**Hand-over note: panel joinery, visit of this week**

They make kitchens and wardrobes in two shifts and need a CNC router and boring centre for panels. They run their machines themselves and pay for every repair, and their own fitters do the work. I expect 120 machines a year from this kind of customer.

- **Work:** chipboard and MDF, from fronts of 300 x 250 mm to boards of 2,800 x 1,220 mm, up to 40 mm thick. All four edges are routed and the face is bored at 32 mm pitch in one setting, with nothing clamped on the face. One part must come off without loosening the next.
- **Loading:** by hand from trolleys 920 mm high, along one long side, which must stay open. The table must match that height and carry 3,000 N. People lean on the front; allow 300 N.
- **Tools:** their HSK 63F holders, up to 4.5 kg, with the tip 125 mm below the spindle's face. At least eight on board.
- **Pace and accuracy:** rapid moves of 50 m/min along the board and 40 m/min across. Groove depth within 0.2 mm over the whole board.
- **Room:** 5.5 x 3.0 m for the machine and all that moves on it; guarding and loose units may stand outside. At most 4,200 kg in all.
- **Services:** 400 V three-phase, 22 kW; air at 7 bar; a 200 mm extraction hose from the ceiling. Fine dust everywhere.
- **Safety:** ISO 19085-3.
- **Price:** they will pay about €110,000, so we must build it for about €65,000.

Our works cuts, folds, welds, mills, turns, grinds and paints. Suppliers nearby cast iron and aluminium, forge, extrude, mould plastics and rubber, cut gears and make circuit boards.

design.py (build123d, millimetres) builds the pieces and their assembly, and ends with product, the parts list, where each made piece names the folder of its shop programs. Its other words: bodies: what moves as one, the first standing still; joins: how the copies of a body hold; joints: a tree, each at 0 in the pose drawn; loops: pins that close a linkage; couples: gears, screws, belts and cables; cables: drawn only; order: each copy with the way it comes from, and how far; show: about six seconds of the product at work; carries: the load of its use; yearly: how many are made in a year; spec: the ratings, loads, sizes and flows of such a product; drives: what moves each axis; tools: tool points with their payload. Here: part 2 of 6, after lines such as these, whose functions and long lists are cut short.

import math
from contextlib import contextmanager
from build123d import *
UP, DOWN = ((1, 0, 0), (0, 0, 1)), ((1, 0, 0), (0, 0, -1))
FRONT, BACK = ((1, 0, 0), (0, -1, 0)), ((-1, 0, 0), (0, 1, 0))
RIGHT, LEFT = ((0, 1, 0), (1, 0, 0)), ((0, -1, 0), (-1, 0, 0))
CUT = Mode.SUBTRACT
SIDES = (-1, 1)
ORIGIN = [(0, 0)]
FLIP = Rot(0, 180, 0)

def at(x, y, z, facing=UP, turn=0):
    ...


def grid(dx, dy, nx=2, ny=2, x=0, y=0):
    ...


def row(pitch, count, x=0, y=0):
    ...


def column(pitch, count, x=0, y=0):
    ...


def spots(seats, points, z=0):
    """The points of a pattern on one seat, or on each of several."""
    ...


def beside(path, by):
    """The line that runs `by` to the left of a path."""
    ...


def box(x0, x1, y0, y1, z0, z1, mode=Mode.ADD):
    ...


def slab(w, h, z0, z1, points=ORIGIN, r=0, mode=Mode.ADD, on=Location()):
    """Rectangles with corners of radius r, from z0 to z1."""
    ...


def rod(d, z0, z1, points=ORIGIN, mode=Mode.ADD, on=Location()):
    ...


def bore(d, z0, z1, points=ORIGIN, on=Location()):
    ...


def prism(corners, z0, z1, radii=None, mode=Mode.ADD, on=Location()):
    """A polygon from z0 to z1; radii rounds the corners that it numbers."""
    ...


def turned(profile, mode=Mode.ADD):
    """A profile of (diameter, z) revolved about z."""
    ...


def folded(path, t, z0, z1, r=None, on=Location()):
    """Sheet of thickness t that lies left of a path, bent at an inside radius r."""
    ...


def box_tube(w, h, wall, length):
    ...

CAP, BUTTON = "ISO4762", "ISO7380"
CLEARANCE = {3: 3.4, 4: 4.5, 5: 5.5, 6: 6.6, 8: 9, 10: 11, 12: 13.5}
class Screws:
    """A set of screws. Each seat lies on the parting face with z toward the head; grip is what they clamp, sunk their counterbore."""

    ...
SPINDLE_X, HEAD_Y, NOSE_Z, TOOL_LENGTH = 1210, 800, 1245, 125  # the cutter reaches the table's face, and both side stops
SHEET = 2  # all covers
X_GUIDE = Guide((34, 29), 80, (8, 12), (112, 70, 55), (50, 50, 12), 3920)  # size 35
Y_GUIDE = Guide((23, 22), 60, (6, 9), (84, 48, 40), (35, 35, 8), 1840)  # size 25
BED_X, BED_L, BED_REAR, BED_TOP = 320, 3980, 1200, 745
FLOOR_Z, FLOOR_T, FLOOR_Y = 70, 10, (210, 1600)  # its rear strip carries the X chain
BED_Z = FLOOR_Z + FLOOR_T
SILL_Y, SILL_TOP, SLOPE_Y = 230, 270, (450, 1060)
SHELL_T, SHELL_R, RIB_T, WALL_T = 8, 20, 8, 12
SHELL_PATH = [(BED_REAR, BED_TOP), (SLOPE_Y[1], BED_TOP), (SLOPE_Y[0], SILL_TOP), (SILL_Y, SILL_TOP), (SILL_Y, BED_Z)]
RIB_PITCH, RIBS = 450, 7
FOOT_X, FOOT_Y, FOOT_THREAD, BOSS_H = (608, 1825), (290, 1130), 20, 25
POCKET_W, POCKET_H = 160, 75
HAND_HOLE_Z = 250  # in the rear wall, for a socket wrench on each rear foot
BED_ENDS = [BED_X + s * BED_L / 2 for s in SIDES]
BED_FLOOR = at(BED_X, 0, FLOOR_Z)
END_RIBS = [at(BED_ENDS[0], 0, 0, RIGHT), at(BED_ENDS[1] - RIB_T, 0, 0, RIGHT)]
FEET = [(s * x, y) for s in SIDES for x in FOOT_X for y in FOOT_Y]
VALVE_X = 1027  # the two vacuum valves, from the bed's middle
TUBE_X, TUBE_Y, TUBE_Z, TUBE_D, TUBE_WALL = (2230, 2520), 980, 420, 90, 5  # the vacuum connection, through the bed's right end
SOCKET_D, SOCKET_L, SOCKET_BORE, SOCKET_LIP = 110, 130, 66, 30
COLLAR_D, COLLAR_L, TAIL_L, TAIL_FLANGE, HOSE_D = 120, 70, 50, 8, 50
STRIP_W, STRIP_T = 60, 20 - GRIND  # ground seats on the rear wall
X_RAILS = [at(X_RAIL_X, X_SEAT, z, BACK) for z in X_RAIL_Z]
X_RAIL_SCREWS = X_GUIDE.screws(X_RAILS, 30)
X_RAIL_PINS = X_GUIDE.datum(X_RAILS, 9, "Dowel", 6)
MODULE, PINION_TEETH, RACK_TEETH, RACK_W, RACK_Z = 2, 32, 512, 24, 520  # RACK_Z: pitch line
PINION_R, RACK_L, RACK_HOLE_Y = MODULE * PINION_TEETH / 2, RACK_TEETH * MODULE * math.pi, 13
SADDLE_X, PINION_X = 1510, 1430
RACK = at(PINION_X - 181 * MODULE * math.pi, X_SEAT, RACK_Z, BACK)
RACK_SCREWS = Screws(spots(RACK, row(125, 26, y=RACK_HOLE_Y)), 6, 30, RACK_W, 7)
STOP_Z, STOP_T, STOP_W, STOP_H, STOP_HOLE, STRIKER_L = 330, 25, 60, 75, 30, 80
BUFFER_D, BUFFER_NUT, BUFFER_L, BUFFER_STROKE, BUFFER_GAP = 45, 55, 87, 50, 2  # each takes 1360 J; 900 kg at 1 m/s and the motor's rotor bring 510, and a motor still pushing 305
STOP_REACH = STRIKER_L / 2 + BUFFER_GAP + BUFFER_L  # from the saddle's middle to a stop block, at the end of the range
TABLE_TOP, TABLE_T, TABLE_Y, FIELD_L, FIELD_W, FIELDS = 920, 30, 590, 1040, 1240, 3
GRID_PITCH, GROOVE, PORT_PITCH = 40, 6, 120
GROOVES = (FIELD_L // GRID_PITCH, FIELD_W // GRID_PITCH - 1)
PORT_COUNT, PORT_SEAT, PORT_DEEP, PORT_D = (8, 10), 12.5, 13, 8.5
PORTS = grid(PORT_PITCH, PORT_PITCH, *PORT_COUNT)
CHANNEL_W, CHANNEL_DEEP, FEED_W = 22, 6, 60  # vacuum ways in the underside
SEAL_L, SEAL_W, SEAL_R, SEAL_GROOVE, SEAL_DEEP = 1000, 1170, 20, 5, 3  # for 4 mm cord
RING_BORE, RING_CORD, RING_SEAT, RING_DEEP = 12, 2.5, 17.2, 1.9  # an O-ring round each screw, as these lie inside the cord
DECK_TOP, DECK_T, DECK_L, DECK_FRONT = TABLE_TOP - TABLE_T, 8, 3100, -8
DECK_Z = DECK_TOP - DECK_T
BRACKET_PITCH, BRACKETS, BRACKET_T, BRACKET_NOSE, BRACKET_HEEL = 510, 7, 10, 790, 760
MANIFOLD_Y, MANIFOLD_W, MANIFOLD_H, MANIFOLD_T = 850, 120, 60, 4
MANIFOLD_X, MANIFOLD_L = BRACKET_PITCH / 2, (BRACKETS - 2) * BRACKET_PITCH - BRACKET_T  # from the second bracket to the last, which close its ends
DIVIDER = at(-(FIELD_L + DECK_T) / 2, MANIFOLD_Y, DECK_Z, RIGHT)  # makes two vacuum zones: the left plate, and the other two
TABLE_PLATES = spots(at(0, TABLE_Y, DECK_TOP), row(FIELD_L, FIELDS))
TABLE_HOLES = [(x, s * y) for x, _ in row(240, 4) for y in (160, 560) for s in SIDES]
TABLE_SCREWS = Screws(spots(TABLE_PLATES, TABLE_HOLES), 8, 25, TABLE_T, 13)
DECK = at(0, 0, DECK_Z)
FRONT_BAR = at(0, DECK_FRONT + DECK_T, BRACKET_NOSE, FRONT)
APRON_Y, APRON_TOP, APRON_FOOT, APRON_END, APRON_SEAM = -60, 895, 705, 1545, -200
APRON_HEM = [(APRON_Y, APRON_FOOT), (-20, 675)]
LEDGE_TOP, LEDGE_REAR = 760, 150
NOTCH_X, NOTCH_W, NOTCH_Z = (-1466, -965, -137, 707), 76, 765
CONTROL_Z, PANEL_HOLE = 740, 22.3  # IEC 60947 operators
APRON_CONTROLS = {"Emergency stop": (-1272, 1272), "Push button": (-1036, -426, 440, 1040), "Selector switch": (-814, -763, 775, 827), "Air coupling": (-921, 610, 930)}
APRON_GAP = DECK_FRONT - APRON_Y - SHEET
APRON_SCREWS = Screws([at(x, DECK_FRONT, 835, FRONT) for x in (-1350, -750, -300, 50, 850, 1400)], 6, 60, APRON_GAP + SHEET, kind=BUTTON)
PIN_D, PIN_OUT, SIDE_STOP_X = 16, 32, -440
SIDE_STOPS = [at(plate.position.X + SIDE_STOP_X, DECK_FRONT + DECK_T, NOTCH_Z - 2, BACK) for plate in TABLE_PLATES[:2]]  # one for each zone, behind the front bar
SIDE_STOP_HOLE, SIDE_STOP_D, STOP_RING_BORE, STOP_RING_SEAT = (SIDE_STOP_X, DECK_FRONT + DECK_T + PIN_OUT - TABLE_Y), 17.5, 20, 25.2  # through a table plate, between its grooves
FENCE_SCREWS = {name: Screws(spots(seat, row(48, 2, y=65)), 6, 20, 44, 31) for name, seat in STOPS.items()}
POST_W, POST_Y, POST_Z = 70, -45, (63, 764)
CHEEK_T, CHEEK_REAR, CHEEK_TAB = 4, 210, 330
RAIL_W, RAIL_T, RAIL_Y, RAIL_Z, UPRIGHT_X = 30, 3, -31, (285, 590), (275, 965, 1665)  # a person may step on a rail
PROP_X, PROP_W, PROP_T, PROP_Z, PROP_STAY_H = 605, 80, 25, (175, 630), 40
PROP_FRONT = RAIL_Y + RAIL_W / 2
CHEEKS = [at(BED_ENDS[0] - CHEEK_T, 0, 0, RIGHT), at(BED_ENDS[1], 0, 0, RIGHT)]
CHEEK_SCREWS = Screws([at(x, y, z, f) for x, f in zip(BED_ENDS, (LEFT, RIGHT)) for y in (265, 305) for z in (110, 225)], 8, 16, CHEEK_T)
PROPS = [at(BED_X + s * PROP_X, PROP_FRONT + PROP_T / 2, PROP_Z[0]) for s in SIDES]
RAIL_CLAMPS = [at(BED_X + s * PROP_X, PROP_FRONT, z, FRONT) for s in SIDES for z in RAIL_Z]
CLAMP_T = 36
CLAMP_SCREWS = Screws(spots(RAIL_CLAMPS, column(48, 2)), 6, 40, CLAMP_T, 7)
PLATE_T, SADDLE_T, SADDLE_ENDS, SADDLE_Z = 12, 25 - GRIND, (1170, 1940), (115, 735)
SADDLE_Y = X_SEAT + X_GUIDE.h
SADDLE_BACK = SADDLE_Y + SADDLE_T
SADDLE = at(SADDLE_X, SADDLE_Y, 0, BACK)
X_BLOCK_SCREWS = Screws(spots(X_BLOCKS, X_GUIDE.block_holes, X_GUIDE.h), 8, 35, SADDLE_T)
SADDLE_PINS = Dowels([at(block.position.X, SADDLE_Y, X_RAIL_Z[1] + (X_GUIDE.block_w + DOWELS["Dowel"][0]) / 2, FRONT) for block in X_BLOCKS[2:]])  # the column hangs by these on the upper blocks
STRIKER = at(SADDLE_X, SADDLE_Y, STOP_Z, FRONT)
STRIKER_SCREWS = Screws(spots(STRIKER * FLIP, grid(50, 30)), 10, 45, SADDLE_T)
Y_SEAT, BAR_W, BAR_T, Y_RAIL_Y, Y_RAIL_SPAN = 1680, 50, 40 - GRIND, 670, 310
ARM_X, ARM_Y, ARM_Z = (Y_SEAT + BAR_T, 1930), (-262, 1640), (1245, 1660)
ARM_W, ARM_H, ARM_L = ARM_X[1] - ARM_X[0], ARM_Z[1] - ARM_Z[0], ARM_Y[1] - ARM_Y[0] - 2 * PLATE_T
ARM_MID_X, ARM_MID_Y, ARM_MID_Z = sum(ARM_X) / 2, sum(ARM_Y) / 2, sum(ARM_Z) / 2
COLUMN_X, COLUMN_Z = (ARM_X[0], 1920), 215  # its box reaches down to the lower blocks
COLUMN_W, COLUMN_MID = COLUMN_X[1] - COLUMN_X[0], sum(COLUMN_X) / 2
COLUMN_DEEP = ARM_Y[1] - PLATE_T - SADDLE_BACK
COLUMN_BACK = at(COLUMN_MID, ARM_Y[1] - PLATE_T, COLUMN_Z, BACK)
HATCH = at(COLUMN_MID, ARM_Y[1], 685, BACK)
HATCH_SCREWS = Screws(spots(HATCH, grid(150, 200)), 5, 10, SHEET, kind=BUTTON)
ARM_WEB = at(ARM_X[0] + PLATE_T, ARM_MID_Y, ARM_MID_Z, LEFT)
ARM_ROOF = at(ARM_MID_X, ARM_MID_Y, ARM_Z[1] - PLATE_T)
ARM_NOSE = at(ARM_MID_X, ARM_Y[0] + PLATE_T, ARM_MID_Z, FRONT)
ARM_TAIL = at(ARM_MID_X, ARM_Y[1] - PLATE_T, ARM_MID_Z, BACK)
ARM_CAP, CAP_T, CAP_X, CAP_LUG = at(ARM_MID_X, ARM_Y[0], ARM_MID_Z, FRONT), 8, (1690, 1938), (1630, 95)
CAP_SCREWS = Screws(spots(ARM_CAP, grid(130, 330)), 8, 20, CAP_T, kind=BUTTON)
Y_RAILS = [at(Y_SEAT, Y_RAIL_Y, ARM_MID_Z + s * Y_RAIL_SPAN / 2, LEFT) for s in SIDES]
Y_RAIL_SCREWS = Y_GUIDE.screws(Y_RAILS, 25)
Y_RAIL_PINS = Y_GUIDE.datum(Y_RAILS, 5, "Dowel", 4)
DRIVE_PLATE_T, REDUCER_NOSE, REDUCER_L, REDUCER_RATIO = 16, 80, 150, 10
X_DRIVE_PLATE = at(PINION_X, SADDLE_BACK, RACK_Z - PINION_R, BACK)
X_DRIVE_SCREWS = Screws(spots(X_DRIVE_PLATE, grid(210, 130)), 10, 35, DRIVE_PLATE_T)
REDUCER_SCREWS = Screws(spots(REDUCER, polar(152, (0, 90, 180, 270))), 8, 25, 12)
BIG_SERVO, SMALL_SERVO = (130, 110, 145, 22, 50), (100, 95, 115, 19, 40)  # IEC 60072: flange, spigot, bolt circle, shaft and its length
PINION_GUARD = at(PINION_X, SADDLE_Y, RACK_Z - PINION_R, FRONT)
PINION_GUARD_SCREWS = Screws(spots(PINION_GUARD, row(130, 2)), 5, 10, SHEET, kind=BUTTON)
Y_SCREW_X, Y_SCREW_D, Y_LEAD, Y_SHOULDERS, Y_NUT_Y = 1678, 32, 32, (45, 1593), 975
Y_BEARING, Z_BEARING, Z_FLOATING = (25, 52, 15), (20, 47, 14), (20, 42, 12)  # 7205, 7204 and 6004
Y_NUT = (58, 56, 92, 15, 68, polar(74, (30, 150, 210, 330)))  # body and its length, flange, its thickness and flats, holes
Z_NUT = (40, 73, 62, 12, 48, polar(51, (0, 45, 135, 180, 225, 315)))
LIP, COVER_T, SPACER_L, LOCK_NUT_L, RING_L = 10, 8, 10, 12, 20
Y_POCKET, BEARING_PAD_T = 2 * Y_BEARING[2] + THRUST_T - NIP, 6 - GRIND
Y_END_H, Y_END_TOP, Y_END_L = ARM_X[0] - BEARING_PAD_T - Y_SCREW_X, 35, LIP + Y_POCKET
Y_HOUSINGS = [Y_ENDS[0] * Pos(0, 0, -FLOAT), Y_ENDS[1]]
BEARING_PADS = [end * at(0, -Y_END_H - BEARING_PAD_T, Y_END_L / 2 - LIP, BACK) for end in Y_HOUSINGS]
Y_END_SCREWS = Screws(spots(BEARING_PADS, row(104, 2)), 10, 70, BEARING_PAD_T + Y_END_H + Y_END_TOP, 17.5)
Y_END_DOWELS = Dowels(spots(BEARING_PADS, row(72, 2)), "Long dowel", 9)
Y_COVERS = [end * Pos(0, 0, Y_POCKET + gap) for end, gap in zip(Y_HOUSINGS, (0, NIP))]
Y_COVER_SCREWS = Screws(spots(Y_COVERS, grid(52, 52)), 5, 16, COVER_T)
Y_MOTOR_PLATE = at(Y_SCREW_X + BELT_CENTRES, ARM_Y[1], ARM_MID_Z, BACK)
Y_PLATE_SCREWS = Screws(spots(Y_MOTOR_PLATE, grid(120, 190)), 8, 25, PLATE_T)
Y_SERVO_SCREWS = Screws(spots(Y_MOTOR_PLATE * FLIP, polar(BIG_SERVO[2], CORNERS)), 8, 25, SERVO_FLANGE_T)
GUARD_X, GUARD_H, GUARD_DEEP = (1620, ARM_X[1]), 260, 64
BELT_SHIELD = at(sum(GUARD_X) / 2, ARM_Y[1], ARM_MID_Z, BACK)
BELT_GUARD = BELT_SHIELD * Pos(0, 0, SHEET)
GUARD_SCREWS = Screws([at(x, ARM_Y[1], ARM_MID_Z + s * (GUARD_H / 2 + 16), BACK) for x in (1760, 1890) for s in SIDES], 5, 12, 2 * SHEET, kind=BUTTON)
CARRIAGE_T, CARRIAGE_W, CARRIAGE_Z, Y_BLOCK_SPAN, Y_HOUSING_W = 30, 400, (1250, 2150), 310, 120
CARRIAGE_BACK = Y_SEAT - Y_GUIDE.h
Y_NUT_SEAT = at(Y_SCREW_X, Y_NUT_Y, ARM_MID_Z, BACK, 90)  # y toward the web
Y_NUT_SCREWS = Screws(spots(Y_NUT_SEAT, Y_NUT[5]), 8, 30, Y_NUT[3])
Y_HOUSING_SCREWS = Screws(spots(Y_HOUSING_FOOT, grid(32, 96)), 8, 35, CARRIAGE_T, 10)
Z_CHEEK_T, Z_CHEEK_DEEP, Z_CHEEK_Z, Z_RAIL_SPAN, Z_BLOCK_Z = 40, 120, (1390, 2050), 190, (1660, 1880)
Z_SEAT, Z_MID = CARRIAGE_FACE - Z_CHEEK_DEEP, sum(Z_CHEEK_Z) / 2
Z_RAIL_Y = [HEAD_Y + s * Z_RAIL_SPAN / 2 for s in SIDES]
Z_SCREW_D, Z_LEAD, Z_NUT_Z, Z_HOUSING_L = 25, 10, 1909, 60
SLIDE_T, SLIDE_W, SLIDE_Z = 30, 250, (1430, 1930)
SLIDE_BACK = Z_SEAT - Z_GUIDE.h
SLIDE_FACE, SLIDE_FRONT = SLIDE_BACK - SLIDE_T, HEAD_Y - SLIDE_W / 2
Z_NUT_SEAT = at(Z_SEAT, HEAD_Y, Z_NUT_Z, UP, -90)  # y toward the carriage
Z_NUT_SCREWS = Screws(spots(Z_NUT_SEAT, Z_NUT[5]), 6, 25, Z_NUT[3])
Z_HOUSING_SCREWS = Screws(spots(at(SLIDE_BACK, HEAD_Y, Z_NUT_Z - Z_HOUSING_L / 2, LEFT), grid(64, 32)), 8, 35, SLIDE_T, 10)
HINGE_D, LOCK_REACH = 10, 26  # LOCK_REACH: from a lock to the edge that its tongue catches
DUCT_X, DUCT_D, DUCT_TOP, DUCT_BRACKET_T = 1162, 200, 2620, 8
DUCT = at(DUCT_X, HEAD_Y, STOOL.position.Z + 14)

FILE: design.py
BRANCH_L, FLAP_CYLINDER = (235, 230), DUCT * Pos(DUCT_D / 2 + 48, 0, 450)
BOX_W, BOX_H, BOX_DEEP, BOX_LIP = 300, 380, 288, 22
JUNCTION_BOX = at(CARRIAGE_BACK, 920, 1945, RIGHT)
BOX_SCREWS = Screws(spots(JUNCTION_BOX, [(x, y) for x in (-115, 50) for y in (-165, 165)]), 6, 16, SHEET, kind=BUTTON)
BOX_LID_SCREWS = Screws(spots(JUNCTION_BOX, grid(BOX_W - 28, 300), BOX_DEEP), 5, 8, SHEET, kind=BUTTON)
VALVE_ISLAND = JUNCTION_BOX * Pos(-30, -90, SHEET)
VALVE_SCREWS = Screws(spots(VALVE_ISLAND, row(190, 2), -SHEET), 5, 20, SHEET + 8)
BOARD_L, BOARD_W, BOARD_T, BOARD_HOLES, STANDOFF_L = 120, 90, 1.6, grid(110, 80), 12
BOARD_SUPPLY, BOARD_MONITOR, BOARD_VALVES = (-38, 38), (32, 38), (30, -38)  # its three connectors
BOARD = JUNCTION_BOX * Pos(0, 40, STANDOFF_L)
BOARD_SCREWS = Screws(spots(BOARD, BOARD_HOLES), 3, 6, BOARD_T)
BOX_NOTCH, BOX_NOTCH_SIZE = at(-15, BOX_H / 2 + 2 * SHEET, 0, BACK), (230, 230, 15)  # in the lid, for the entry plate where the conduits leave
TERMINAL_STRIP, COUPLERS = JUNCTION_BOX * Pos(25, 120, SHEET), JUNCTION_BOX * Pos(-103, 120, SHEET)
TERMINAL_SCREWS = Screws(spots(TERMINAL_STRIP, row(110, 2, -20), -SHEET) + spots(COUPLERS, row(24, 2), -SHEET), 5, 20, SHEET + 50, 42)
CHAIN_W, CHAIN_H, CHAIN_PITCH, CHAIN_BEND, CHAIN_WALL, CHAIN_PIN, CHAIN_END_L, CHAIN_END_T = 200, 50, 105, 30, 4, 12, 60, 5
CHAIN_AXIS, CHAIN_RISE = CHAIN_H / 2 + 0.1, CHAIN_PITCH / math.tan(math.radians(CHAIN_BEND / 2))


class Chain:
    """A cable chain. Its seat lies on the tray under the first pin, with x toward the bend; `lower` and `upper` links lie straight."""

    def __init__(self, axis, seat, lower, upper):
        self.lower, self.names = lower, [f"{axis} link {k}" for k in range(1, lower + upper + 180 // CHAIN_BEND)]
        self.ends = [seat, seat * Pos((lower - upper) * CHAIN_PITCH, 0, CHAIN_RISE)]
        self.screws = [Screws(spots(end, column(CHAIN_W - 60, 2, 15 - CHAIN_END_L)), 5, 12, CHAIN_END_T) for end in self.ends]
        self.bracket, self.links, self.pin = self.ends[1] * Pos(-CHAIN_END_L - 5, 0, 0), [], seat * Pos(0, 0, CHAIN_AXIS)
        for angle in self.angles(0):
            self.links.append(self.pin * Rot(0, -angle, 0))
            self.pin = self.links[-1] * Pos(CHAIN_PITCH, 0, 0)

    def angles(self, laid):
        """The angle at each link's first pin, once `laid` more links lie on the tray."""
        return [CHAIN_BEND * (0 <= k - self.lower - laid < 180 // CHAIN_BEND) for k in range(len(self.names))]


X_CHAIN = Chain("X", at(725, 1470, BED_Z), 14, 2)
Y_CHAIN = Chain("Y", at(1828, 495, ARM_Z[1], UP, -90), 4, 6)
CHAIN_BRACKET_T, BOX_ENTRY, BOX_ENTRY_SIZE = 5, Y_CHAIN.bracket * at(0, 0, 30, RIGHT), (CHAIN_W - 30, 50, 10)

# home switches and lubrication
X_SWITCHES = [at(SADDLE_X + s * (STOP_REACH - 5), SADDLE_Y, STOP_Z + 45, FRONT) for s in (1, -1)]  # each trips 5 beyond the range, and the right one also gives home
HOME_SWITCHES = [X_SWITCHES[0], at(ARM_X[0], 1500, ARM_MID_Z + 95, LEFT), at(Z_SEAT + 25, Z_RAIL_Y[1] + Z_CHEEK_T / 2, 2035, BACK), X_SWITCHES[1]]
SWITCH_T, SWITCH_GAP, X_LEAD_HOLE, Y_LEAD_HOLE = 12, 2, 1690, 1410  # X senses the bed's stop blocks; Y and Z each a flag
HOME_SCREWS = [Screws(spots(switch, row(20, 2)), 4, 16, SWITCH_T, 4.5) for switch in HOME_SWITCHES]
Y_FLAG = at(Y_SCREW_X, Y_NUT_Y - Y_NUT[1] / 2, ARM_MID_Z + Y_HOUSING_W / 2)
Z_FLAG = at(SLIDE_BACK - SLIDE_T / 2, HEAD_Y + 100, SLIDE_Z[1])
FLAG_SCREWS = [Screws(spots(flag, column(22, 2)), 4, 10, SHEET) for flag in (Y_FLAG, Z_FLAG)]
GREASE_PUMP = at(COLUMN_MID, ARM_Y[1], 1000, BACK)
GREASE_SCREWS = Screws(spots(GREASE_PUMP, row(130, 2)), 6, 16, 6)
DISTRIBUTOR = at(CARRIAGE_BACK, 760, 1690, RIGHT)
DISTRIBUTOR_SCREWS = Screws(spots(DISTRIBUTOR, row(50, 2)), 5, 35, 25)

# ---------------------------------------------------------------- cabinet
CABINET_X, CABINET_Y, CABINET_Z, PLINTH_H, RETURN = (-2435, -1815), (125, 1355), (260, 2213), 105, 30
CABINET_W, CABINET_L, WALL_Z = CABINET_X[1] - CABINET_X[0], CABINET_Y[1] - CABINET_Y[0], CABINET_Z[0] + PLINTH_H
CABINET_MID_X, CABINET_MID_Y, WALL_H = sum(CABINET_X) / 2, sum(CABINET_Y) / 2, CABINET_Z[1] - WALL_Z
OUTRIGGER_Y, OUTRIGGER_END, OUTRIGGER_W, OUTRIGGER_H, PAD_W, PAD_T = (400, 1020), -2430, 100, 60, 80, 10  # they run through the bed's end to its first rib
OUTRIGGER_Z = CABINET_Z[0] - PAD_T - OUTRIGGER_H / 2
OUTRIGGERS = [at(OUTRIGGER_END, y, OUTRIGGER_Z, RIGHT) for y in OUTRIGGER_Y]
PLINTH, PLINTH_T = at(CABINET_MID_X, CABINET_MID_Y, CABINET_Z[0]), 3
PLINTH_SCREWS = Screws([at(x, y, CABINET_Z[0]) for x in (-2390, -1880) for y in OUTRIGGER_Y], 8, 12, PLINTH_T)
FLOOR_WAY, FLOOR_WAY_SIZE = PLINTH * Pos(60, 505, PLINTH_T), (200, 170, 15)  # for the cables
MAT_SOCKETS = [at(x, CABINET_Y[0], 290, FRONT) for x, _ in row(64, 3, -1978)]  # one for each safety mat
CABINET_LEFT, CABINET_RIGHT = at(CABINET_X[0], CABINET_MID_Y, WALL_Z, RIGHT), at(CABINET_X[1], CABINET_MID_Y, WALL_Z, LEFT)  # z inward
CABINET_FRONT, CABINET_BACK = at(CABINET_MID_X, CABINET_Y[0], WALL_Z, FRONT), at(CABINET_MID_X, CABINET_Y[1], WALL_Z, BACK)
ROOF, ROOF_LIP, ROOF_EAVES, HOOK_Y = at(CABINET_MID_X, CABINET_MID_Y, CABINET_Z[1]), 75, 16, (500, 1070)
EYES = grid(520, CABINET_L - 90)
SERVICE_W, SERVICE_H = 1080, 1700
SERVICE_PANEL = at(CABINET_X[0], CABINET_MID_Y, WALL_Z + WALL_H / 2, LEFT)
SERVICE_SCREWS = Screws(spots(SERVICE_PANEL, grid(SERVICE_W + 30, 540, 2, 4)), 5, 8, SHEET, kind=BUTTON)
DOOR_W, DOOR_DEEP, DOOR_Z = 570, 18, {"Lower": (368, 1255), "Upper": (1607, 2200)}
DOORS = {name: at(CABINET_MID_X, CABINET_Y[0] - DOOR_DEEP - 0.5, sum(z) / 2, BACK) for name, z in DOOR_Z.items()}  # z inward
HINGE_X, HINGE_Y = CABINET_MID_X - (DOOR_W + HINGE_D) / 2, CABINET_Y[0] - HINGE_D / 2
DOOR_FACE = DOORS["Lower"].position.Y
LOCKS = {"Lower": at(-1890, DOOR_FACE, 758, FRONT), "Upper": at(CABINET_MID_X, DOOR_FACE, 1662, FRONT, -90)}  # x toward the frame
DOOR_HANDLE, HANDLE_SPAN = at(CABINET_MID_X, DOOR_FACE, 1634, FRONT), 96
HANDLE_SCREWS = Screws(spots(DOOR_HANDLE * FLIP, row(HANDLE_SPAN, 2)), 5, 10, SHEET, kind=BUTTON)
VENTS = {"Lower": (at(-2238, DOOR_FACE, 670, FRONT), 250), "Upper": (at(-2328, DOOR_FACE, 2124, FRONT), 96)}
VENTS["Rear"] = (at(CABINET_MID_X - 110, CABINET_Y[1], 2050, BACK), 250)  # the fan's air leaves here, once it has passed the drives
VENT_SCREWS = {name: Screws(spots(seat, grid(size - 16, size - 16)), 5, 10, 14, 8) for name, (seat, size) in VENTS.items()}
CONSOLE_W, CONSOLE_Z, CONSOLE_Y, SHELF_Y, SHELF_H = 510, (1300, 1600), 25, -270, 35
CONSOLE = at(CABINET_MID_X, CONSOLE_Y, sum(CONSOLE_Z) / 2, BACK)
KEYPAD = at(CABINET_MID_X - 32, CONSOLE_Y, 1426, FRONT)
KEYPAD_SCREWS = Screws(spots(KEYPAD, row(352, 2)), 5, 8, 4, kind=BUTTON)
CONSOLE_CONTROLS = {"Emergency stop": at(-1934, CONSOLE_Y, KEYPAD.position.Z, FRONT), "Selector switch": at(CABINET_MID_X, CONSOLE_Y, 1345, FRONT)}
MOUNTING_PLATE, MOUNTING_W, MOUNTING_H = at(CABINET_X[1] - SHEET - 40, CABINET_MID_Y, 1300, LEFT), 1040, 1600
DEVICES = {  # width, height, depth, and places on the mounting plate
    "Servo drive": (90, 300, 230, row(110, 3, -250, 130)),
    "Spindle inverter": (200, 340, 220, [(40, 130)]),
    "Index drive": (60, 180, 150, [(220, 130)]),
    "Numerical control": (280, 220, 120, [(300, 560)]),
    "Power supply": (90, 130, 125, [(50, 560)]),
    "Safety relay": (45, 100, 115, [(-70, 560)]),
    "Mat controller": (70, 100, 115, [(320, -330)]),
    "Standstill monitor": (45, 100, 115, [(410, -330)]),
    "Circuit breaker": (45, 90, 90, row(50, 7, -280, 560)),
    "Contactor": (55, 90, 100, row(130, 4, 0, -330)),
    "Mains filter": (90, 260, 150, [(-400, -400)]),
}
DEVICE_SCREWS = {name: Screws([MOUNTING_PLATE * Pos(x, y + s * (h / 2 + 10), 0) for x, y in places for s in SIDES], 5, 10, 3) for name, (w, h, d, places) in DEVICES.items()}
LUG_T, TOOTHED_T = 1.5, 0.7
EARTH_BAR, EARTH_BAR_T, EARTH_WAYS = MOUNTING_PLATE * Pos(-370, -620, 0), 12, ("filter", "to bed", "to column", "to head")
EARTH_BAR_SCREWS = Screws(spots(EARTH_BAR, row(190, 2)), 6, 20, EARTH_BAR_T)
EARTH_SEATS = {
    **dict(zip(EARTH_WAYS, spots(EARTH_BAR, row(36, len(EARTH_WAYS)), EARTH_BAR_T))),
    "bed": at(BED_ENDS[0], 950, 140, LEFT, 180),
    "column": at(1640, SADDLE_BACK, 445, BACK, 180),
    "carriage": at(CARRIAGE_BACK, 650, 1760, RIGHT, 180),
    "slide": at(SLIDE_FACE, 895, 1800, LEFT, 180),
}
EARTH_SCREWS = {name: Screws([seat], 6, 12, TOOTHED_T + LUG_T, kind=BUTTON) for name, seat in EARTH_SEATS.items()}
MAINS_PLUG = at(-1750, 1680, 52, RIGHT)  # lies behind the machine
ISOLATOR = at(CABINET_MID_X, CABINET_Y[1], 1150, BACK)
MONITOR = at(CABINET_MID_X, CABINET_Y[0], 1930, FRONT)  # behind the upper door
MONITOR_SCREWS = Screws(spots(MONITOR, grid(420, 330)), 5, 10, 4, kind=BUTTON)
AIR_UNIT = at(CABINET_MID_X, CABINET_Y[1], 700, BACK)
AIR_UNIT_SCREWS = Screws(spots(AIR_UNIT, row(150, 2)), 5, 10, 4)
SUPPLY_GLAND, GATE_SOCKET = CABINET_BACK * Pos(0, 90, 0), CABINET_BACK * Pos(150, 90, 0)
RESISTOR, RESISTOR_H = at(CABINET_MID_X + 160, CABINET_Y[1], 1850, BACK), 340  # outside, where its heat reaches nothing
RESISTOR_LEAD = RESISTOR * Pos(0, 30 - RESISTOR_H / 2, 0)
RESISTOR_SCREWS = Screws(spots(RESISTOR, column(RESISTOR_H + 20, 2)), 5, 10, 3)

# ---------------------------------------------------------------- pedestal and pump
PEDESTAL, PEDESTAL_W, PEDESTAL_DEEP, PEDESTAL_H, PEDESTAL_R = at(-3370, -200, 0), 230, 150, 870, 20  # 1500 from the hood's reach
BASE_W, BASE_DEEP, BASE_SHOULDER, BASE_H, BASE_WALL, PEDESTAL_PLATE_T = 290, 220, 90, 180, 8, 8
BASE_SCREWS = Screws(spots(PEDESTAL * at(0, 0, BASE_H, DOWN), grid(140, 70)), 8, 16, BASE_WALL)
PEDESTAL_PANEL = PEDESTAL * Pos(0, 0, PEDESTAL_H)
PEDESTAL_SCREWS = Screws(spots(PEDESTAL_PANEL, grid(176, 96)), 5, 8, SHEET, kind=BUTTON)
PEDESTAL_CONTROLS = {"Emergency stop": ORIGIN, "Push button": row(110, 2)}
PALLET, PALLET_H = at(3585, 1174, 0), 144
PUMP = at(3235, 844, PALLET_H, UP, 13)  # origin: front left corner of its casing
PUMP_INLET = at(105, 380, 410, UP, 12) * Rot(0, -112, 0) * Pos(0, 0, 300)  # on the pump, z out of its hose tail


# ================================================================ bed
def make_bed_floor():
    with BuildPart() as floor:
        box(-BED_L / 2, BED_L / 2, *FLOOR_Y, 0, FLOOR_T)
        slab(330, 560, 0, FLOOR_T, row(RIB_PITCH, RIBS + 1, y=730), 60, CUT)  # one window a bay
        bore(FOOT_THREAD + 2, 0, FLOOR_T, FEET)
        X_CHAIN.screws[0].tap(BED_FLOOR, FLOOR_T)
    return floor.part


def rib_plate():
    inner = beside(SHELL_PATH, SHELL_T)
    rear = BED_REAR - WALL_T
    prism([(rear, BED_Z), (rear, inner[0][1]), *inner[1:]], 0, RIB_T, {2: SHELL_R + 4, 4: SHELL_R + 4})


def make_bed_rib():
    with BuildPart() as rib:
        rib_plate()
        bore(260, 0, RIB_T, [(980, 420)])
    return rib.part


def make_left_bed_end():
    with BuildPart() as end:
        rib_plate()
        slab(OUTRIGGER_W + 0.4, OUTRIGGER_H + 0.4, 0, RIB_T, [(y, OUTRIGGER_Z) for y in OUTRIGGER_Y], 8, CUT)
        CHEEK_SCREWS.tap(END_RIBS[0], RIB_T)
        EARTH_SCREWS["bed"].tap(END_RIBS[0], RIB_T)
    return end.part


def make_right_bed_end():
    with BuildPart() as end:
        rib_plate()
        CHEEK_SCREWS.tap(END_RIBS[1], RIB_T)
        bore(TUBE_D + 1, 0, RIB_T, [(TUBE_Y, TUBE_Z)])
    return end.part


def make_bed_wall():
    with BuildPart() as wall:
        box(-BED_L / 2, BED_L / 2, 0, BED_TOP - SHELL_T - BED_Z, 0, WALL_T)
        slab(POCKET_W, POCKET_H, 0, WALL_T, [(s * x, HAND_HOLE_Z - BED_Z) for s in SIDES for x in FOOT_X], 15, CUT)
    return wall.part


def bed_shell(side):
    """Sill, slope and ridge of one half of the bed, formed from one plate."""
    foot, ridge = Vector(0, SLOPE_Y[0], SILL_TOP), Vector(0, SLOPE_Y[1], BED_TOP)
    slope = at(*(foot + (ridge - foot) * 0.62), ((1, 0, 0), Vector(1, 0, 0).cross(ridge - foot)))
    with BuildPart() as shell:
        folded(SHELL_PATH, SHELL_T, *sorted((0, side * BED_L / 2)), SHELL_R, at(0, 0, 0, RIGHT))
        sill = at(0, SILL_Y, 0, FRONT)
        slab(POCKET_W, 2 * POCKET_H, -SHELL_T, 0, [(side * x, BED_Z) for x in FOOT_X], 15, CUT, sill)
        if side > 0:
            slab(90, 150, -SHELL_T, 0, [(VALVE_X, 0)], 40, CUT, slope)  # for the vacuum hose
    return shell.part


def make_left_bed_shell():
    return bed_shell(-1)


def make_right_bed_shell():
    return bed_shell(1)


def make_foot_boss():
    with BuildPart() as boss:
        turned([(FOOT_THREAD, 0), (58, 0), (60, 1), (60, BOSS_H - 1), (58, BOSS_H), (FOOT_THREAD, BOSS_H)])
    return boss.part


def make_rail_strip():
    with BuildPart() as strip:
        slab(X_GUIDE.length, STRIP_W, -STRIP_T, 0)
        X_RAIL_SCREWS.tap(X_RAILS[0], STRIP_T)
        X_RAIL_PINS.tight(X_RAILS[0], pointed=True)
    return strip.part


def make_rack_strip():
    with BuildPart() as strip:
        slab(round(RACK_L), STRIP_W, -STRIP_T, 0, [(0, RACK_HOLE_Y)])
        RACK_SCREWS.tap(RACK, STRIP_T)
    return strip.part


def make_stop_block():
    with BuildPart() as block:
        box(-STOP_HOLE, STOP_W - STOP_HOLE, -STOP_H / 2, STOP_H / 2, -STOP_T, 0)
        bore(BUFFER_D + 0.6, -STOP_T, 0)
    return block.part


def bracket_plate():
    heel = SILL_TOP + (BRACKET_HEEL - SLOPE_Y[0]) * (BED_TOP - SILL_TOP) / (SLOPE_Y[1] - SLOPE_Y[0])
    front, rear = DECK_FRONT + DECK_T, BED_REAR - 10
    prism([(front, BRACKET_NOSE), (BRACKET_HEEL, heel), (SLOPE_Y[1], BED_TOP), (rear, BED_TOP), (rear, DECK_Z), (front, DECK_Z)], 0, BRACKET_T)


def make_end_bracket():
    with BuildPart() as bracket:
        bracket_plate()
    return bracket.part


def make_table_bracket():
    with BuildPart() as bracket:
        bracket_plate()
        slab(MANIFOLD_W + 1, 2 * MANIFOLD_H + 1, 0, BRACKET_T, [(MANIFOLD_Y, DECK_Z)], 4, CUT)
        bore(130, 0, BRACKET_T, [(560, 740)])
    return bracket.part


def make_manifold():
    w = MANIFOLD_W / 2
    with BuildPart() as manifold:
        folded([(-w, MANIFOLD_H), (-w, 0), (w, 0), (w, MANIFOLD_H)], MANIFOLD_T, -MANIFOLD_L / 2, MANIFOLD_L / 2, 5, at(0, 0, 0, RIGHT))
        bore(HOSE_D - 6, 0, MANIFOLD_T, row(2 * VALVE_X, 2, BED_X - MANIFOLD_X))
    return manifold.part


def make_manifold_divider():
    w, deep = MANIFOLD_W / 2 - MANIFOLD_T - 0.2, MANIFOLD_H - MANIFOLD_T
    with BuildPart() as divider:  # its top edge enters a slot of the deck, which is filled with weld from above and dressed flush
        prism([(-w, -deep), (w, -deep), (w, 1), (-w, 1)], 0, DECK_T, {0: 5, 1: 5})
    return divider.part


def make_deck():
    with BuildPart() as deck:
        box(-DECK_L / 2, DECK_L / 2, DECK_FRONT, BED_REAR, 0, DECK_T)
        slab(140, FEED_W - 10, 0, DECK_T, row(FIELD_L, FIELDS, 2 * PORT_PITCH, MANIFOLD_Y), 20, CUT)  # from the manifold to each field
        box(DIVIDER.position.X, DIVIDER.position.X + DECK_T + 0.3, MANIFOLD_Y - MANIFOLD_W / 2 + MANIFOLD_T, MANIFOLD_Y + MANIFOLD_W / 2 - MANIFOLD_T, 0, DECK_T, CUT)  # for the divider
        bore(SIDE_STOP_D, 0, DECK_T, [(stop.position.X, stop.position.Y + PIN_OUT) for stop in SIDE_STOPS])
        TABLE_SCREWS.tap(DECK, DECK_T)
    return deck.part


def make_front_bar():
    with BuildPart() as bar:
        box(-DECK_L / 2, DECK_L / 2, 0, DECK_Z - BRACKET_NOSE, 0, DECK_T)
        APRON_SCREWS.tap(FRONT_BAR, DECK_T)
        for screws in FENCE_SCREWS.values():
            screws.tap(FRONT_BAR, DECK_T)
    return bar.part


def make_vacuum_tube():
    length = TUBE_X[1] - TUBE_X[0] - SOCKET_LIP
    with BuildPart() as tube:
        rod(TUBE_D, 0, length)
        bore(TUBE_D - 2 * TUBE_WALL, 0, length)
    return tube.part


def make_vacuum_socket():
    seat = TUBE_D + 0.4
    with BuildPart() as socket:
        turned([(seat, -SOCKET_L), (SOCKET_D - 4, -SOCKET_L), (SOCKET_D, 2 - SOCKET_L), (SOCKET_D, -3), (SOCKET_D - 6, 0), (SOCKET_BORE + 2, 0), (SOCKET_BORE, -1), (SOCKET_BORE, -SOCKET_LIP), (seat, -SOCKET_LIP)])
    return socket.part


def make_tube_collar():
    with BuildPart() as collar:
        turned([(TUBE_D + 0.4, 0), (COLLAR_D, 0), (COLLAR_D, COLLAR_L - 3), (COLLAR_D - 6, COLLAR_L), (TUBE_D + 0.4, COLLAR_L)])
    return collar.part


def make_hose_tail():
    with BuildPart() as tail:
        turned([(HOSE_D - 8, 0), (TUBE_D, 0), (TUBE_D, TAIL_FLANGE), (HOSE_D, TAIL_FLANGE), (HOSE_D, TAIL_L - 3), (HOSE_D - 3, TAIL_L), (HOSE_D - 8, TAIL_L)])
    return tail.part


def make_outrigger():
    with BuildPart() as tube:
        box_tube(OUTRIGGER_W, OUTRIGGER_H, 4, BED_X - (RIBS - 1) * RIB_PITCH / 2 - RIB_T / 2 - OUTRIGGER_END)
    return tube.part


def make_outrigger_pad():
    with BuildPart() as pad:
        slab(PAD_W, PAD_W, -PAD_T, 0, r=6)
        bore(PLINTH_SCREWS.d, -PAD_T, 0)
    return pad.part


# ================================================================ table, apron and front frame
def make_table_plate():
    span = [(n - 1) * PORT_PITCH + CHANNEL_W for n in PORT_COUNT]
    with BuildPart() as plate:
        slab(FIELD_L, FIELD_W, 0, TABLE_T)
        with BuildSketch():  # a channel under each row of ports, and the feed across them
            with Locations(*row(PORT_PITCH, PORT_COUNT[0])):
                SlotOverall(span[1], CHANNEL_W, rotation=90)
            with Locations((0, MANIFOLD_Y - TABLE_Y)):
                Rectangle(span[0] - CHANNEL_W, FEED_W)
        extrude(amount=CHANNEL_DEEP, mode=CUT)
        with BuildSketch():
            RectangleRounded(SEAL_L + SEAL_GROOVE, SEAL_W + SEAL_GROOVE, SEAL_R + SEAL_GROOVE / 2)
            RectangleRounded(SEAL_L - SEAL_GROOVE, SEAL_W - SEAL_GROOVE, SEAL_R - SEAL_GROOVE / 2, mode=CUT)
        extrude(amount=SEAL_DEEP, mode=CUT)
        bore(PORT_D, 0, TABLE_T, PORTS)
        bore(PORT_SEAT, TABLE_T - PORT_DEEP, TABLE_T, PORTS)
        TABLE_SCREWS.clear(TABLE_PLATES[0])
        bore(RING_SEAT, 0, RING_DEEP, TABLE_HOLES)
        bore(SIDE_STOP_D, 0, TABLE_T, [SIDE_STOP_HOLE])
        bore(STOP_RING_SEAT, 0, RING_DEEP, [SIDE_STOP_HOLE])
        slab(GROOVE, FIELD_W, TABLE_T - GROOVE, TABLE_T, row(GRID_PITCH, GROOVES[0]), mode=CUT)  # the grid, in which the user lays a cord round each panel
        slab(FIELD_L, GROOVE, TABLE_T - GROOVE, TABLE_T, column(GRID_PITCH, GROOVES[1]), mode=CUT)
    return plate.part


def apron(x0, x1):
    with BuildPart() as sheet:
        folded([(TABLE_Y - FIELD_W / 2 - 2, APRON_TOP), (APRON_Y, APRON_TOP), *APRON_HEM], SHEET, x0, x1, on=at(0, 0, 0, RIGHT))
        face = at(0, APRON_Y, 0, FRONT)
        slab(NOTCH_W, 300, -40, 0, [(x, NOTCH_Z + 150) for x in NOTCH_X], 8, CUT, face)
        bore(PANEL_HOLE, -SHEET, 0, [(x, CONTROL_Z) for xs in APRON_CONTROLS.values() for x in xs], face)
        APRON_SCREWS.clear(Location())
    return sheet.part


def make_left_apron():
    return apron(-APRON_END, APRON_SEAM - 1)


def make_right_apron():
    return apron(APRON_SEAM + 1, APRON_END)


def make_apron_spacer():
    with BuildPart() as spacer:
        rod(16, 0, APRON_GAP)
        chamfer(spacer.edges().filter_by(GeomType.CIRCLE), 0.5)
        bore(CLEARANCE[6], 0, APRON_GAP)
    return spacer.part


def ledge(length):
    with BuildPart() as sheet:
        folded([(LEDGE_REAR, LEDGE_TOP - 30), (LEDGE_REAR, LEDGE_TOP), (APRON_Y, LEDGE_TOP), *APRON_HEM], SHEET, 0, length)
    return sheet.part


def make_left_ledge():
    return ledge(-APRON_END - 2 - BED_ENDS[0])


def make_right_ledge():
    return ledge(BED_ENDS[1] - APRON_END - 2)


def make_end_post():
    with BuildPart() as post:
        box_tube(POST_W, POST_W, 3, POST_Z[1] - POST_Z[0] - 3)
    return post.part


def make_post_cap():
    with BuildPart() as cap:
        slab(POST_W, POST_W, 0, 3, r=6)
    return cap.part


def make_frame_cheek():
    front = POST_Y - POST_W / 2 + 8
    with BuildPart() as cheek:
        prism([(front, POST_Z[0]), (CHEEK_TAB, POST_Z[0]), (CHEEK_TAB, SILL_TOP), (CHEEK_REAR, SILL_TOP), (CHEEK_REAR, POST_Z[1]), (front, POST_Z[1])], 0, CHEEK_T, {2: 10, 3: 20, 4: 10})
        CHEEK_SCREWS.clear(CHEEKS[1])
    return cheek.part


def make_front_rail():
    with BuildPart() as rail:
        box_tube(RAIL_W, RAIL_W, RAIL_T, BED_L)
    return rail.part


def make_upright():
    with BuildPart() as upright:
        box_tube(RAIL_W, RAIL_W, RAIL_T, RAIL_Z[1] - RAIL_Z[0] - RAIL_W)
    return upright.part


def make_middle_post():
    with BuildPart() as post:
        slab(PROP_W, PROP_T, 0, PROP_Z[1] - PROP_Z[0])
        CLAMP_SCREWS.tap(PROPS[0])
    return post.part


def make_post_stay():
    with BuildPart() as stay:
        box_tube(PROP_W, PROP_STAY_H, 3, SILL_Y - PROP_FRONT - PROP_T)
    return stay.part


def make_rail_clamp():
    with BuildPart() as clamp:
        slab(PROP_W, 66, 0, CLAMP_T, r=4)
        slab(PROP_W, RAIL_W + 0.2, 0, RAIL_W, mode=CUT)
        CLAMP_SCREWS.clear(RAIL_CLAMPS[0])
    return clamp.part


# ================================================================ column and arm
def make_saddle():
    with BuildPart() as saddle:
        slab(SADDLE_ENDS[1] - SADDLE_ENDS[0], SADDLE_Z[1] - SADDLE_Z[0], 0, SADDLE_T, [(SADDLE_X - sum(SADDLE_ENDS) / 2, sum(SADDLE_Z) / 2)], 15)
        bore(REDUCER_NOSE + 16, 0, SADDLE_T, [(SADDLE_X - PINION_X, RACK_Z - PINION_R)])
        bore(30, 0, SADDLE_T, [(SADDLE_X - X_LEAD_HOLE, STOP_Z + 45)])  # for the switches' lead and the grease lines
        X_BLOCK_SCREWS.clear(SADDLE)
        STRIKER_SCREWS.clear(SADDLE)
        X_DRIVE_SCREWS.tap(SADDLE, SADDLE_T)
        for screws in (HOME_SCREWS[0], HOME_SCREWS[3], PINION_GUARD_SCREWS, EARTH_SCREWS["column"]):
            screws.tap(SADDLE)
        SADDLE_PINS.tight(SADDLE, pointed=True)
    return saddle.part


def make_striker():
    with BuildPart() as striker:
        slab(STRIKER_L, STOP_W, 0, STOP_W)
        STRIKER_SCREWS.tap(STRIKER)
    return striker.part


def make_column_side():
    with BuildPart() as side:  # origin: on the saddle's back, at the floor
        prism([(0, SADDLE_Z[0] + 15), (50, SADDLE_Z[0] + 15), (180, COLUMN_Z), (COLUMN_DEEP, COLUMN_Z), (COLUMN_DEEP, ARM_Z[0]), (0, ARM_Z[0])], 0, PLATE_T, {2: 15})
        slab(CHAIN_W - 10, 70, 0, PLATE_T, [(X_CHAIN.pin.position.Y - SADDLE_BACK, X_CHAIN.pin.position.Z + 15)], 15, CUT)  # cable way
    return side.part


def make_column_front():
    with BuildPart() as front:
        box(-COLUMN_W / 2, COLUMN_W / 2, 0, ARM_Z[0] - SADDLE_Z[1], 0, PLATE_T)
    return front.part


def make_column_floor():
    with BuildPart() as floor:
        box(PLATE_T - COLUMN_W / 2, COLUMN_W / 2 - PLATE_T, 0, COLUMN_DEEP, 0, PLATE_T)
    return floor.part


def make_column_back():
    with BuildPart() as back:
        box(-COLUMN_W / 2, COLUMN_W / 2, 0, ARM_Z[0] - COLUMN_Z, 0, PLATE_T)
        slab(156, 170, 0, PLATE_T, [(0, HATCH.position.Z - COLUMN_Z)], 20, CUT)  # way to the upper block's screws
        HATCH_SCREWS.tap(COLUMN_BACK, PLATE_T)
        bore(24, 0, PLATE_T, [(0, GREASE_PUMP.position.Z - COLUMN_Z)])  # for the grease pump's lead and lines
        GREASE_SCREWS.tap(COLUMN_BACK, PLATE_T)
    return back.part


def make_column_hatch():
    with BuildPart() as hatch:
        slab(180, 230, 0, SHEET, r=10)
        HATCH_SCREWS.clear(HATCH)
    return hatch.part


def make_saddle_rib():
    with BuildPart() as rib:
        prism([(0, 0), (0, COLUMN_DEEP - 30), (-440, 30), (-440, 0)], 0, PLATE_T)
    return rib.part


def make_arm_web():
    with BuildPart() as web:
        slab(ARM_L, ARM_H, 0, PLATE_T)
        bore(24, 0, PLATE_T, [(ARM_MID_Y - Y_LEAD_HOLE, HOME_SWITCHES[1].position.Z - ARM_MID_Z)])  # for the home switch's lead
        Y_END_SCREWS.tap(ARM_WEB, PLATE_T)
        Y_END_DOWELS.tight(ARM_WEB, PLATE_T)
        HOME_SCREWS[1].tap(ARM_WEB, PLATE_T)
    return web.part


def make_arm_side():
    with BuildPart() as side:
        slab(ARM_L, ARM_H, 0, PLATE_T)
    return side.part

def arm_flange(hole_y):
    slab(ARM_W - 2 * PLATE_T, ARM_L, 0, PLATE_T)
    slab(160, 110, 0, PLATE_T, [(0, hole_y - ARM_MID_Y)], 15, CUT)  # cable way


def make_arm_floor():
    with BuildPart() as floor:
        arm_flange(1375)
    return floor.part


def make_arm_roof():
    with BuildPart() as roof:
        arm_flange(640)
        Y_CHAIN.screws[0].tap(ARM_ROOF, PLATE_T)
    return roof.part


def make_arm_rib():
    with BuildPart() as rib:
        slab(ARM_W - 2 * PLATE_T, ARM_H - 2 * PLATE_T, 0, PLATE_T, r=10)
        slab(150, 300, 0, PLATE_T, r=30, mode=CUT)
    return rib.part


def make_arm_nose():
    with BuildPart() as nose:
        slab(ARM_W, ARM_H, 0, PLATE_T)
        CAP_SCREWS.tap(ARM_NOSE, PLATE_T)
    return nose.part


def make_arm_tail():
    with BuildPart() as tail:
        slab(ARM_W, ARM_H, 0, PLATE_T)
        slab(144, 164, 0, PLATE_T, [(ARM_MID_X - Y_MOTOR_PLATE.position.X, 0)], 8, CUT)  # the Y servo goes in here
        Y_PLATE_SCREWS.tap(ARM_TAIL, PLATE_T)
        GUARD_SCREWS.tap(ARM_TAIL, PLATE_T)
    return tail.part


def make_rail_bar():
    with BuildPart() as bar:
        slab(Y_GUIDE.length, BAR_W, -BAR_T, 0)
        Y_RAIL_SCREWS.tap(Y_RAILS[0])
        Y_RAIL_PINS.tight(Y_RAILS[0], pointed=True)
    return bar.part


def make_bearing_pad():
    with BuildPart() as pad:
        slab(144, Y_END_L + 6, 0, BEARING_PAD_T, r=4)
        Y_END_SCREWS.clear(BEARING_PADS[0])
        Y_END_DOWELS.free(BEARING_PADS[0])
    return pad.part


def make_lifting_lug():
    with BuildPart() as lug:
        prism([(-45, 0), (45, 0), (45, 75), (-45, 75)], 0, PLATE_T, {2: 12, 3: 12})
        slab(32, 44, 0, PLATE_T, [(0, 34)], 12, CUT)
    return lug.part


def make_arm_cap():
    left, right, lug = (x - ARM_MID_X for x in (*CAP_X, CAP_LUG[0]))
    top = ARM_H / 2
    with BuildPart() as cap:  # its lug keeps the lower blocks on their rail
        prism([(lug, -top), (right, -top), (right, top), (left, top), (left, CAP_LUG[1] - top), (lug, CAP_LUG[1] - top)], 0, CAP_T, {0: 10, 1: 5, 2: 5, 3: 5, 4: 8, 5: 30})
        CAP_SCREWS.clear(ARM_CAP)
    return cap.part


def make_chain_bracket():
    with BuildPart() as bracket:
        folded([(60, 0), (0, 0), (0, -45)], CHAIN_BRACKET_T, -CHAIN_W / 2, CHAIN_W / 2, on=at(0, 0, 0, FRONT))
        X_CHAIN.screws[1].tap(X_CHAIN.bracket, CHAIN_BRACKET_T)
    return bracket.part


def slots(screws, own, t, turn):
    """Slots in place of a set's clearance holes, for setting a mesh or a belt."""
    with BuildSketch() as outline:
        with Locations(*[(seat.position.X, seat.position.Y) for seat in screws.seen(own)]):
            SlotCenterToCenter(6, CLEARANCE[screws.d], rotation=turn)
    extrude(outline.sketch, amount=t, mode=CUT)


def make_x_drive_plate():
    with BuildPart() as plate:
        slab(250, 180, 0, DRIVE_PLATE_T, r=10)
        bore(REDUCER_NOSE, 0, DRIVE_PLATE_T)
        slots(X_DRIVE_SCREWS, X_DRIVE_PLATE, DRIVE_PLATE_T, 90)
        REDUCER_SCREWS.tap(X_DRIVE_PLATE, DRIVE_PLATE_T)
    return plate.part


def make_pinion_guard():
    w, deep = 50, 70
    with BuildPart() as guard:  # stepped, to pass the rack and its strip by 4 and more
        folded([(w + 26, SHEET), (w, SHEET), (w, deep), (-w, deep), (-w, SHEET), (-w - 26, SHEET)], SHEET, -60, w - 2 * SHEET, on=at(0, 0, 0, FRONT))
        folded([(0, deep), (-w, deep), (-w, 2)], SHEET, 2 * SHEET - w, w - 2 * SHEET, on=at(0, 0, 0, RIGHT))
        for y, z in ((11, 48), (26, 26)):
            box(-w, w, y, 60, z, deep, CUT)
        PINION_GUARD_SCREWS.clear(PINION_GUARD)
    return guard.part


def make_y_motor_plate():
    with BuildPart() as plate:
        slab(160, 220, 0, PLATE_T, r=10)
        bore(BIG_SERVO[1], 0, PLATE_T)
        slots(Y_PLATE_SCREWS, Y_MOTOR_PLATE, PLATE_T, 0)
        Y_SERVO_SCREWS.tap(Y_MOTOR_PLATE, PLATE_T)
    return plate.part


def lead_in(d, z, way):
    """A chamfer of 0.5 at the mouth of a bore that opens toward `way` at z."""
    turned([(0, z), (d + 1, z), (d, z - way * 0.5), (0, z - way * 0.5)], CUT)


def make_y_bearing_block():
    with BuildPart() as block:
        box(-68, 68, -Y_END_H, Y_END_TOP, -LIP, Y_END_L - LIP)
        bore(Y_BEARING[1] - 8, -LIP, 0)
        bore(Y_BEARING[1], 0, Y_END_L - LIP)
        lead_in(Y_BEARING[1], Y_END_L - LIP, 1)
        Y_END_SCREWS.clear(Y_HOUSINGS[0])
        Y_END_DOWELS.free(Y_HOUSINGS[0])
        Y_COVER_SCREWS.tap(Y_HOUSINGS[0])
    return block.part


def make_bearing_cover():
    with BuildPart() as cover:
        slab(68, 68, 0, COVER_T, r=8)
        bore(Y_BEARING[1] - 8, 0, COVER_T)
        Y_COVER_SCREWS.clear(Y_COVERS[0])
    return cover.part


def spacer(journal, outside):
    with BuildPart() as ring:
        turned([(journal + 0.1, 0), (outside, 0), (outside, SPACER_L), (journal + 1.1, SPACER_L), (journal + 0.1, SPACER_L - 0.5)])
    return ring.part


def make_y_spacer():
    return spacer(Y_BEARING[0], Y_SCREW_D)


def make_z_spacer():
    return spacer(Z_BEARING[0], 27)


def nut_housing(nut, tapped, seat, width, length, height):
    with BuildPart() as housing:
        box(-width / 2, width / 2, -height, nut[0] / 2 + 7, -length, 0)
        bore(nut[0], -length, 0)
        lead_in(nut[0], 0, 1)
        for screws in tapped:
            screws.tap(seat)
    return housing.part


def make_y_nut_housing():
    return nut_housing(Y_NUT, (Y_NUT_SCREWS, Y_HOUSING_SCREWS, FLAG_SCREWS[0]), Y_NUT_SEAT, Y_HOUSING_W, Y_NUT[1], Y_SCREW_X - CARRIAGE_BACK)


def make_z_nut_housing():
    return nut_housing(Z_NUT, (Z_NUT_SCREWS, Z_HOUSING_SCREWS), Z_NUT_SEAT, 86, Z_HOUSING_L, Z_SEAT - SLIDE_BACK)


def make_y_flag():
    face = ARM_X[0] - SWITCH_T - SWITCH_GAP - Y_SCREW_X
    with BuildPart() as flag:
        folded([(-12, 0), (face, 0), (face, 34)], SHEET, -22, 22, on=at(0, 0, 0, FRONT))
        FLAG_SCREWS[0].clear(Y_FLAG)
    return flag.part


def make_z_flag():
    back = HOME_SWITCHES[2].position.Y + SWITCH_T + SWITCH_GAP + SHEET - Z_FLAG.position.Y
    with BuildPart() as flag:
        folded([(back, -30), (back, SHEET), (-20, SHEET)], SHEET, -13, 13, on=at(0, 0, 0, RIGHT))
        box(13, 100, back - SHEET, back, -30, -8)
        FLAG_SCREWS[1].clear(Z_FLAG)
    return flag.part


def make_belt_shield():
    with BuildPart() as shield:  # shuts the guard's back where it stands out from the arm
        slab(GUARD_X[1] - GUARD_X[0], GUARD_H + 56, 0, SHEET, r=5)
        slab(170, 224, -1, SHEET, r=12, mode=CUT, on=BELT_SHIELD.inverse() * Y_MOTOR_PLATE)
        bore(46, 0, SHEET, [(BELT_SHIELD.position.X - Y_SCREW_X, 0)])
        GUARD_SCREWS.clear(BELT_SHIELD)
    return shield.part


def make_belt_guard():
    h, w = GUARD_H / 2, (GUARD_X[1] - GUARD_X[0]) / 2
    with BuildPart() as guard:
        folded([(h + 28, SHEET), (h, SHEET), (h, GUARD_DEEP), (-h, GUARD_DEEP), (-h, SHEET), (-h - 28, SHEET)], SHEET, -w + 2 * SHEET, w - 2 * SHEET, on=at(0, 0, 0, RIGHT))
        folded([(w, 2), (w, GUARD_DEEP), (-w, GUARD_DEEP), (-w, 2)], SHEET, -h + 2 * SHEET, h - 2 * SHEET, on=at(0, 0, 0, FRONT))
        GUARD_SCREWS.clear(BELT_GUARD)
    return guard.part
